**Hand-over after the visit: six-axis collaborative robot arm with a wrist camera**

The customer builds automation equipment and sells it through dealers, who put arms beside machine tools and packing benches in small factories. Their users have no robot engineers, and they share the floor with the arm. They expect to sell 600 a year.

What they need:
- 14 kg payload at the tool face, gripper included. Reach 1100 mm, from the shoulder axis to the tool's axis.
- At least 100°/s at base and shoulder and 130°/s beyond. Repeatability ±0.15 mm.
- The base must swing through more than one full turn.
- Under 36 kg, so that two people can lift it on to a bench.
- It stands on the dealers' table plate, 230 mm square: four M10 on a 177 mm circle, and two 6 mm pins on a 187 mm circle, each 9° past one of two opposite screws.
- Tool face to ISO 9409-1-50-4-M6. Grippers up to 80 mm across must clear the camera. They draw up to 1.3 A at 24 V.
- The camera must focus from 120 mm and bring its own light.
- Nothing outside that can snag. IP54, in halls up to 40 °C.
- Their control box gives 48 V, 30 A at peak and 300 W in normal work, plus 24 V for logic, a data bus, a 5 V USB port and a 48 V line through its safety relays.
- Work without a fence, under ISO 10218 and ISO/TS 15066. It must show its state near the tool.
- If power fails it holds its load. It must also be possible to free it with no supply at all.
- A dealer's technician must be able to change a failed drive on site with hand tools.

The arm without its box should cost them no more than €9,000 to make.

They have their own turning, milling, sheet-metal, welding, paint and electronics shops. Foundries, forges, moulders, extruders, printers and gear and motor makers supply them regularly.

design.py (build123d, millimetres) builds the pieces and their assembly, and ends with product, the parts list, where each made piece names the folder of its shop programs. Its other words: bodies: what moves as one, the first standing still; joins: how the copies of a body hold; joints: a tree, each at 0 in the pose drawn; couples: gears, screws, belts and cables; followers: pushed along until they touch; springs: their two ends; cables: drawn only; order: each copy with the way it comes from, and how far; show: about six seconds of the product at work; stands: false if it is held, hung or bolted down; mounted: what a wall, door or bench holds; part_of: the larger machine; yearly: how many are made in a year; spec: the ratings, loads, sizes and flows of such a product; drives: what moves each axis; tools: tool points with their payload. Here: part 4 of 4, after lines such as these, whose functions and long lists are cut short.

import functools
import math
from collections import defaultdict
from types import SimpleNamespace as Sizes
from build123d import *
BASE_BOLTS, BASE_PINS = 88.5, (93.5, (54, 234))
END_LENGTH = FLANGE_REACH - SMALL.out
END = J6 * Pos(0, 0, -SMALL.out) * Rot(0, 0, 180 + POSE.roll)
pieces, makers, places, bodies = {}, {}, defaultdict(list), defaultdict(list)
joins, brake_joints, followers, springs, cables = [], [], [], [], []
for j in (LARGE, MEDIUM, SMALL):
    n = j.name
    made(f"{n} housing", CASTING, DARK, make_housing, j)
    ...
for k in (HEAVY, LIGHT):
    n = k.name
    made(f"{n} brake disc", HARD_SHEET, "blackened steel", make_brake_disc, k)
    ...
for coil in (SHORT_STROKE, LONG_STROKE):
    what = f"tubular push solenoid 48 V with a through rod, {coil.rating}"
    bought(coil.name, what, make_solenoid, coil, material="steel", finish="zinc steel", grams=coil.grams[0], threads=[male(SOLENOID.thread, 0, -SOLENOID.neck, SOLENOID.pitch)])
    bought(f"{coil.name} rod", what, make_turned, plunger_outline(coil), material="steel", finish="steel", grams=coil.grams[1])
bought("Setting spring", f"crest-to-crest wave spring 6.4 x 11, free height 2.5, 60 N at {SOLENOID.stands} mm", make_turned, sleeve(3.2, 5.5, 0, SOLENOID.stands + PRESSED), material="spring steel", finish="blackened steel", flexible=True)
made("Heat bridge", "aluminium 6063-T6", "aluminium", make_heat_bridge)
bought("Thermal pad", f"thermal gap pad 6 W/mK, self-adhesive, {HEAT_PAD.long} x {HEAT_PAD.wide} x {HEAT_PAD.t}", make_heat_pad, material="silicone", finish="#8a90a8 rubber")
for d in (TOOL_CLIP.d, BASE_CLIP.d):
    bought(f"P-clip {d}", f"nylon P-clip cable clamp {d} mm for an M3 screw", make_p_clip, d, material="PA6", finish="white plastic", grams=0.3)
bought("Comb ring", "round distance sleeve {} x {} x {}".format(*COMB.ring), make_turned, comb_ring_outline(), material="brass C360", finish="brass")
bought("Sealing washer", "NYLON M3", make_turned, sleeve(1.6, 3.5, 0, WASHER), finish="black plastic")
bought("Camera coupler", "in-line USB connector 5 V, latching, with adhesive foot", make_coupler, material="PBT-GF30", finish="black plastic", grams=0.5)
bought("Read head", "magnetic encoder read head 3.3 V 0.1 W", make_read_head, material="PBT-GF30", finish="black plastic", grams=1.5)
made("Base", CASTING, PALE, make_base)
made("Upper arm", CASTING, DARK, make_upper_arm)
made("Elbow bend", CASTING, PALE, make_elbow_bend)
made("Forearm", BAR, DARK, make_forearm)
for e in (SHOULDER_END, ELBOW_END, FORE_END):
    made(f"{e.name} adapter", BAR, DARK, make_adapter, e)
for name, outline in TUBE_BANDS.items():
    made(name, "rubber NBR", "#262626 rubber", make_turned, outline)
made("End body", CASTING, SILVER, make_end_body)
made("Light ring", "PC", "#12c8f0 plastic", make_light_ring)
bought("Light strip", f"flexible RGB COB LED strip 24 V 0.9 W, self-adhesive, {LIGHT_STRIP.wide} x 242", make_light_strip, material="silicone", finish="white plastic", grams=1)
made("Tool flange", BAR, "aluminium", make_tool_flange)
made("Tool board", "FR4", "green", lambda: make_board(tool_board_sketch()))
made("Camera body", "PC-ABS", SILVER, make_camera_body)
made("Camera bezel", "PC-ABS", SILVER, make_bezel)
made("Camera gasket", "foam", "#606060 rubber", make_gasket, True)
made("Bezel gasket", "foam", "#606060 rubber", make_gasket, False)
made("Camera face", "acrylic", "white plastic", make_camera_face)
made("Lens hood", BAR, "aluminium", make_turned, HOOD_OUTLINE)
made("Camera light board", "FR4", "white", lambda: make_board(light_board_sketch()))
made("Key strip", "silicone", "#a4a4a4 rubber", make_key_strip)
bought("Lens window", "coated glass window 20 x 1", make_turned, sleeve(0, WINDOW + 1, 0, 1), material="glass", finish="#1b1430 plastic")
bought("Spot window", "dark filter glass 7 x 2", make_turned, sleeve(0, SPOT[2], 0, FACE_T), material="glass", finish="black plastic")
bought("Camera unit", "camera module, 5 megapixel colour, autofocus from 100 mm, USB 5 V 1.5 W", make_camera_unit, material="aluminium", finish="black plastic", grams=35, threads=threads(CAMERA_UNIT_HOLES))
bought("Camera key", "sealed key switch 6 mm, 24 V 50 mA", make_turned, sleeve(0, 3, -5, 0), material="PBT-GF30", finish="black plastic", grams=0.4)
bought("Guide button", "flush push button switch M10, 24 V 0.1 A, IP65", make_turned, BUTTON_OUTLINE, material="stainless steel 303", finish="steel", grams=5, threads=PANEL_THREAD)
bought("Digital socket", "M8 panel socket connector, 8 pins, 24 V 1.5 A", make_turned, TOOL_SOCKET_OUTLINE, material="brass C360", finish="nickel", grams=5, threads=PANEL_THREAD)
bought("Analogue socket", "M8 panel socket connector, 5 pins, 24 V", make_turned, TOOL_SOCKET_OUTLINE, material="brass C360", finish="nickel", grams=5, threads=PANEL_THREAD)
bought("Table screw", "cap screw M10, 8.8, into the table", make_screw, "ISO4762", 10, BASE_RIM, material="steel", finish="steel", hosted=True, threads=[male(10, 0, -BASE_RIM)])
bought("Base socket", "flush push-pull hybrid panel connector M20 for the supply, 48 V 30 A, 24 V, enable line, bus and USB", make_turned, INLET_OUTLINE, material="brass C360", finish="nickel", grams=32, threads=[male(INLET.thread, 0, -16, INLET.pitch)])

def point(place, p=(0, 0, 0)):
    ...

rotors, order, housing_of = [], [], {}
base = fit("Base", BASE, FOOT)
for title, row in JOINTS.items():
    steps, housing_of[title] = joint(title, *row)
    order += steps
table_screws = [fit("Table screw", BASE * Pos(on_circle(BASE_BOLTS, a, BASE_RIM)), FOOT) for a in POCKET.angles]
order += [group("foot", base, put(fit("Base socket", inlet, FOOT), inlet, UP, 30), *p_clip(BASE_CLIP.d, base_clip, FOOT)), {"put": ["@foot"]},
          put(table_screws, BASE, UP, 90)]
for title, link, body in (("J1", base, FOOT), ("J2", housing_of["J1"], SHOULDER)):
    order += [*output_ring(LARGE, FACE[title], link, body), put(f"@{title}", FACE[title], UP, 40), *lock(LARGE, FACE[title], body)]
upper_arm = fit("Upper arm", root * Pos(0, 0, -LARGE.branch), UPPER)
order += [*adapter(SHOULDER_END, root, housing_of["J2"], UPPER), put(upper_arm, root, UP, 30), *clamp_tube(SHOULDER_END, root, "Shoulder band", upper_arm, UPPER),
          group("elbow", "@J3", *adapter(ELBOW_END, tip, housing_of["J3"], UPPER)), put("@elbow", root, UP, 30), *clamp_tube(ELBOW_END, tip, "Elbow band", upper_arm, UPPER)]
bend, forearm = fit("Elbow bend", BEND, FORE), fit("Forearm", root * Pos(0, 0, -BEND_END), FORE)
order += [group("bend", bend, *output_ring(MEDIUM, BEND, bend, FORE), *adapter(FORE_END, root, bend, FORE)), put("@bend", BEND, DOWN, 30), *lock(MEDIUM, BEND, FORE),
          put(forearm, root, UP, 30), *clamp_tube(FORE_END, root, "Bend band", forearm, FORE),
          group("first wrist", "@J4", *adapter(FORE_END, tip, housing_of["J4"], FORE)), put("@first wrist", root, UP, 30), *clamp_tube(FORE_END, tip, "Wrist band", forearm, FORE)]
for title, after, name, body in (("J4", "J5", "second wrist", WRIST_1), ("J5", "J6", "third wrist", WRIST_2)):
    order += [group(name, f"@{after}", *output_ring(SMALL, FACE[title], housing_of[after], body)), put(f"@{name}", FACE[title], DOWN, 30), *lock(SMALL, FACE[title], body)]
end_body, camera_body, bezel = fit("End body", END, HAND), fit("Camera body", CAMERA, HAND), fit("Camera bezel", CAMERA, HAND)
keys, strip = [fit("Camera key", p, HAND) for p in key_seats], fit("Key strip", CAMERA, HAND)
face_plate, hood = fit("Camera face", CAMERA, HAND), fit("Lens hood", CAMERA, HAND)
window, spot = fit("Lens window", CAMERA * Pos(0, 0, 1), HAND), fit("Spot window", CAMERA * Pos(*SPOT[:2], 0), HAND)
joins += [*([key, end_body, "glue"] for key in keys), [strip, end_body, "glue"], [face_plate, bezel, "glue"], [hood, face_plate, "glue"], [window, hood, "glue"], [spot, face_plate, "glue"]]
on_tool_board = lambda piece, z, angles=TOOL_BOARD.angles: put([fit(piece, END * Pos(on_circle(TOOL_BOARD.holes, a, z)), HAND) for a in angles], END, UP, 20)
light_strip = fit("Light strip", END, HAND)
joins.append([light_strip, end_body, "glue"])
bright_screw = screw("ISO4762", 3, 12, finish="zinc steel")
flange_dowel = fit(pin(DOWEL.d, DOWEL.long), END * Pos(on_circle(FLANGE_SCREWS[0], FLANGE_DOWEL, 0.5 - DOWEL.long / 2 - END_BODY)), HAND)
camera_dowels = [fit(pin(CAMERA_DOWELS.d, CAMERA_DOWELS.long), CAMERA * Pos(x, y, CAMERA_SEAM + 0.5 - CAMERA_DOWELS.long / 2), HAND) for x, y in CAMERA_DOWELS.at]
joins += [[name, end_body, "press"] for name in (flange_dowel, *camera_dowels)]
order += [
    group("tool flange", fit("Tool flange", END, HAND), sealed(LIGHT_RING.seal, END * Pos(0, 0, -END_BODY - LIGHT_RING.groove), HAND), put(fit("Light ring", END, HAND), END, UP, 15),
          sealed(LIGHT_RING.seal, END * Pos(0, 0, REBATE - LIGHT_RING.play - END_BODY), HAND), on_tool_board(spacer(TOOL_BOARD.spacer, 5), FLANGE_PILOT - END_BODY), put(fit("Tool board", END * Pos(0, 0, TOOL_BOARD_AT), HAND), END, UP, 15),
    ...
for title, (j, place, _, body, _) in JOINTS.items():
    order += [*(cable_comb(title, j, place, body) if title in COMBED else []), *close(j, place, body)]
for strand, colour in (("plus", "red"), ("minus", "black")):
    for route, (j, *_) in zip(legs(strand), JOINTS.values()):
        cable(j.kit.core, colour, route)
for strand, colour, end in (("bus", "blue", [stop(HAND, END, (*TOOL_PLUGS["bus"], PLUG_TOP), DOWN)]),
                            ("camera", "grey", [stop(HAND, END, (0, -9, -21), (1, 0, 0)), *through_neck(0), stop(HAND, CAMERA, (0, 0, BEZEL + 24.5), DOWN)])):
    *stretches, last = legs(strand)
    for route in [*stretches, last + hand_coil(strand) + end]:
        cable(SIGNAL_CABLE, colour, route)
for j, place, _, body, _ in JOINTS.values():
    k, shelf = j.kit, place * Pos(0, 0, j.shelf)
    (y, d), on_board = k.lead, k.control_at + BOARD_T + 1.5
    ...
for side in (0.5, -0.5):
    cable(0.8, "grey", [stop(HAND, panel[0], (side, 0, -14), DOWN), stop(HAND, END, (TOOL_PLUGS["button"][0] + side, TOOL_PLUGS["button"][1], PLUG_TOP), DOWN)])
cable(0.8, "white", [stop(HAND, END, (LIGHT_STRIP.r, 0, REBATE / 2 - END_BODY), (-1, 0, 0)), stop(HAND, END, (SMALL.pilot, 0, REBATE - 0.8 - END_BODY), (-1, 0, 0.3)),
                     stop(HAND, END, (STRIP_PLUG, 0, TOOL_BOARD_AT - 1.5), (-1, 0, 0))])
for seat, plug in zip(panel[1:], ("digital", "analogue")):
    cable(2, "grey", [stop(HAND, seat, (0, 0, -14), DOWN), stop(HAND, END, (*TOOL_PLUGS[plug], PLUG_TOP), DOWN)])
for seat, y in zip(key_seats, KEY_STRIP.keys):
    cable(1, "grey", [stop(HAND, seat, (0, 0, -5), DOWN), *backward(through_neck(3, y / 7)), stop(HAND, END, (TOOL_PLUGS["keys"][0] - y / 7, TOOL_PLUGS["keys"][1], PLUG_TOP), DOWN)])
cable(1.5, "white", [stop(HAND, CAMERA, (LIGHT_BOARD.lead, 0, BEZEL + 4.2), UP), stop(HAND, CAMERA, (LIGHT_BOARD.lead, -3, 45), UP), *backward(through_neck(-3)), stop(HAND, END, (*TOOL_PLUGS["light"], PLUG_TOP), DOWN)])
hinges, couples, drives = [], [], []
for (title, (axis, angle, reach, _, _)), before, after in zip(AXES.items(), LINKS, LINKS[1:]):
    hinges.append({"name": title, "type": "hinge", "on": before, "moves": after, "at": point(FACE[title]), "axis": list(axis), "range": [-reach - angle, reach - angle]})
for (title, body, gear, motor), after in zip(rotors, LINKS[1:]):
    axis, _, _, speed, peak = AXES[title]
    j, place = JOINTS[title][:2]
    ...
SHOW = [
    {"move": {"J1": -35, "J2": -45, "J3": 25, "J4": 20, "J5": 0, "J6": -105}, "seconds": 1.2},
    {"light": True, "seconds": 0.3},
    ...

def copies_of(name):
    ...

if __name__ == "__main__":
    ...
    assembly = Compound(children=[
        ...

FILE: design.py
        *copies_of("Bezel gasket"),  # Bezel gasket
        *copies_of("Camera face"),  # Camera face
        *copies_of("Lens hood"),  # Lens hood
        *copies_of("Camera light board"),  # Camera light board
        *copies_of("Key strip"),  # Key strip
        *copies_of("Lens window"),  # Lens window
        *copies_of("Spot window"),  # Spot window
        *copies_of("Camera unit"),  # Camera unit
        *copies_of("Camera key"),  # Camera key
        *copies_of("Guide button"),  # Guide button
        *copies_of("Digital socket"),  # Digital socket
        *copies_of("Analogue socket"),  # Analogue socket
        *copies_of("Table screw"),  # Table screw
        *copies_of("Base socket"),  # Base socket
        *copies_of("Pin 2x6"),  # Pin 2x6
        *copies_of("Pin 3x26"),  # Pin 3x26
        *copies_of("Spacer M3x70"),  # Spacer M3x70
        *copies_of("Hardened pin 4x6"),  # Hardened pin 4x6
        *copies_of("Cap screw M2x4"),  # Cap screw M2x4
        *copies_of("Cap screw M3x10"),  # Cap screw M3x10
        *copies_of("O-ring 114"),  # O-ring 114
        *copies_of("Cap screw M5x50"),  # Cap screw M5x50
        *copies_of("O-ring 84"),  # O-ring 84
        *copies_of("Cap screw M5x20"),  # Cap screw M5x20
        *copies_of("Cap screw M3x6"),  # Cap screw M3x6
        *copies_of("Spacer M3x18"),  # Spacer M3x18
        *copies_of("Spacer M3x8"),  # Spacer M3x8
        *copies_of("Spacer M3x12"),  # Spacer M3x12
        *copies_of("Spacer M3x55"),  # Spacer M3x55
        *copies_of("O-ring 89"),  # O-ring 89
        *copies_of("Cap screw M4x40"),  # Cap screw M4x40
        *copies_of("O-ring 66"),  # O-ring 66
        *copies_of("Cap screw M4x20"),  # Cap screw M4x20
        *copies_of("Pin 2x5"),  # Pin 2x5
        *copies_of("Pin 3x22"),  # Pin 3x22
        *copies_of("Spacer M3x25"),  # Spacer M3x25
        *copies_of("Hardened pin 3x6"),  # Hardened pin 3x6
        *copies_of("O-ring 64"),  # O-ring 64
        *copies_of("Cap screw M3x30"),  # Cap screw M3x30
        *copies_of("O-ring 46"),  # O-ring 46
        *copies_of("Cap screw M3x16"),  # Cap screw M3x16
        *copies_of("Spacer M3x15"),  # Spacer M3x15
        *copies_of("Spacer M3x6"),  # Spacer M3x6
        *copies_of("Cap screw M3x8"),  # Cap screw M3x8
        *copies_of("Hardened pin 6x14"),  # Hardened pin 6x14
        *copies_of("Pin 3x8"),  # Pin 3x8
        *copies_of("O-ring 145"),  # O-ring 145
        *copies_of("Cap screw M6x12"),  # Cap screw M6x12
        *copies_of("Sunk screw M4x12"),  # Sunk screw M4x12
        *copies_of("Button screw M6x12"),  # Button screw M6x12
        *copies_of("O-ring 113"),  # O-ring 113
        *copies_of("Button screw M4x10"),  # Button screw M4x10
        *copies_of("Hardened pin 5x12"),  # Hardened pin 5x12
        *copies_of("Cap screw M4x12"),  # Cap screw M4x12
        *copies_of("Pin 3x6"),  # Pin 3x6
        *copies_of("O-ring 80"),  # O-ring 80
        *copies_of("Button screw M3x8"),  # Button screw M3x8
        *copies_of("Sunk screw M3x10"),  # Sunk screw M3x10
        *copies_of("Hardened pin 3x8"),  # Hardened pin 3x8
        *copies_of("Sunk screw M2.5x8"),  # Sunk screw M2.5x8
        *copies_of("Cap screw M3x12"),  # Cap screw M3x12
        *copies_of("Pin 2x8"),  # Pin 2x8
        *copies_of("O-ring 81"),  # O-ring 81
        *copies_of("Spacer M3x5"),  # Spacer M3x5
        *copies_of("Cap screw M3x5"),  # Cap screw M3x5
        *copies_of("Spacer M3x10"),  # Spacer M3x10
        *copies_of("Cap screw M2x8"),  # Cap screw M2x8
        *copies_of("Tapping screw 2.2x9.5"),  # Tapping screw 2.2x9.5
        *copies_of("Spacer M3x30"),  # Spacer M3x30
        *copies_of("Spacer M3x9"),  # Spacer M3x9
    ])

product = {
    "name": "Six-axis collaborative robot arm with wrist camera, 14 kg, 1100 mm",
    "yearly": 600,
    "pieces": pieces,
    "bodies": dict(bodies),
    "joins": joins,
    "joints": hinges + brake_joints,
    "followers": followers,
    "springs": springs,
    "couples": couples,
    "drives": drives,
    "tools": [{"on": "Tool flange-1", "at": point(END, (0, 0, -END_LENGTH)), "payload_kg": 14}],
    "cables": cables,
    "order": order,
    "show": SHOW,
    "stands": False,
    "mounted": [base],
    "part_of": "robot cell, whose table takes the four M10 screws",
    "spec": {"grams": 32500, "volts": 48, "watts": 300, "ip": 54, "mates": [["Tool flange-1", "PCD 50"], ["Base-1", f"PCD {2 * BASE_BOLTS:g}"]]},
}
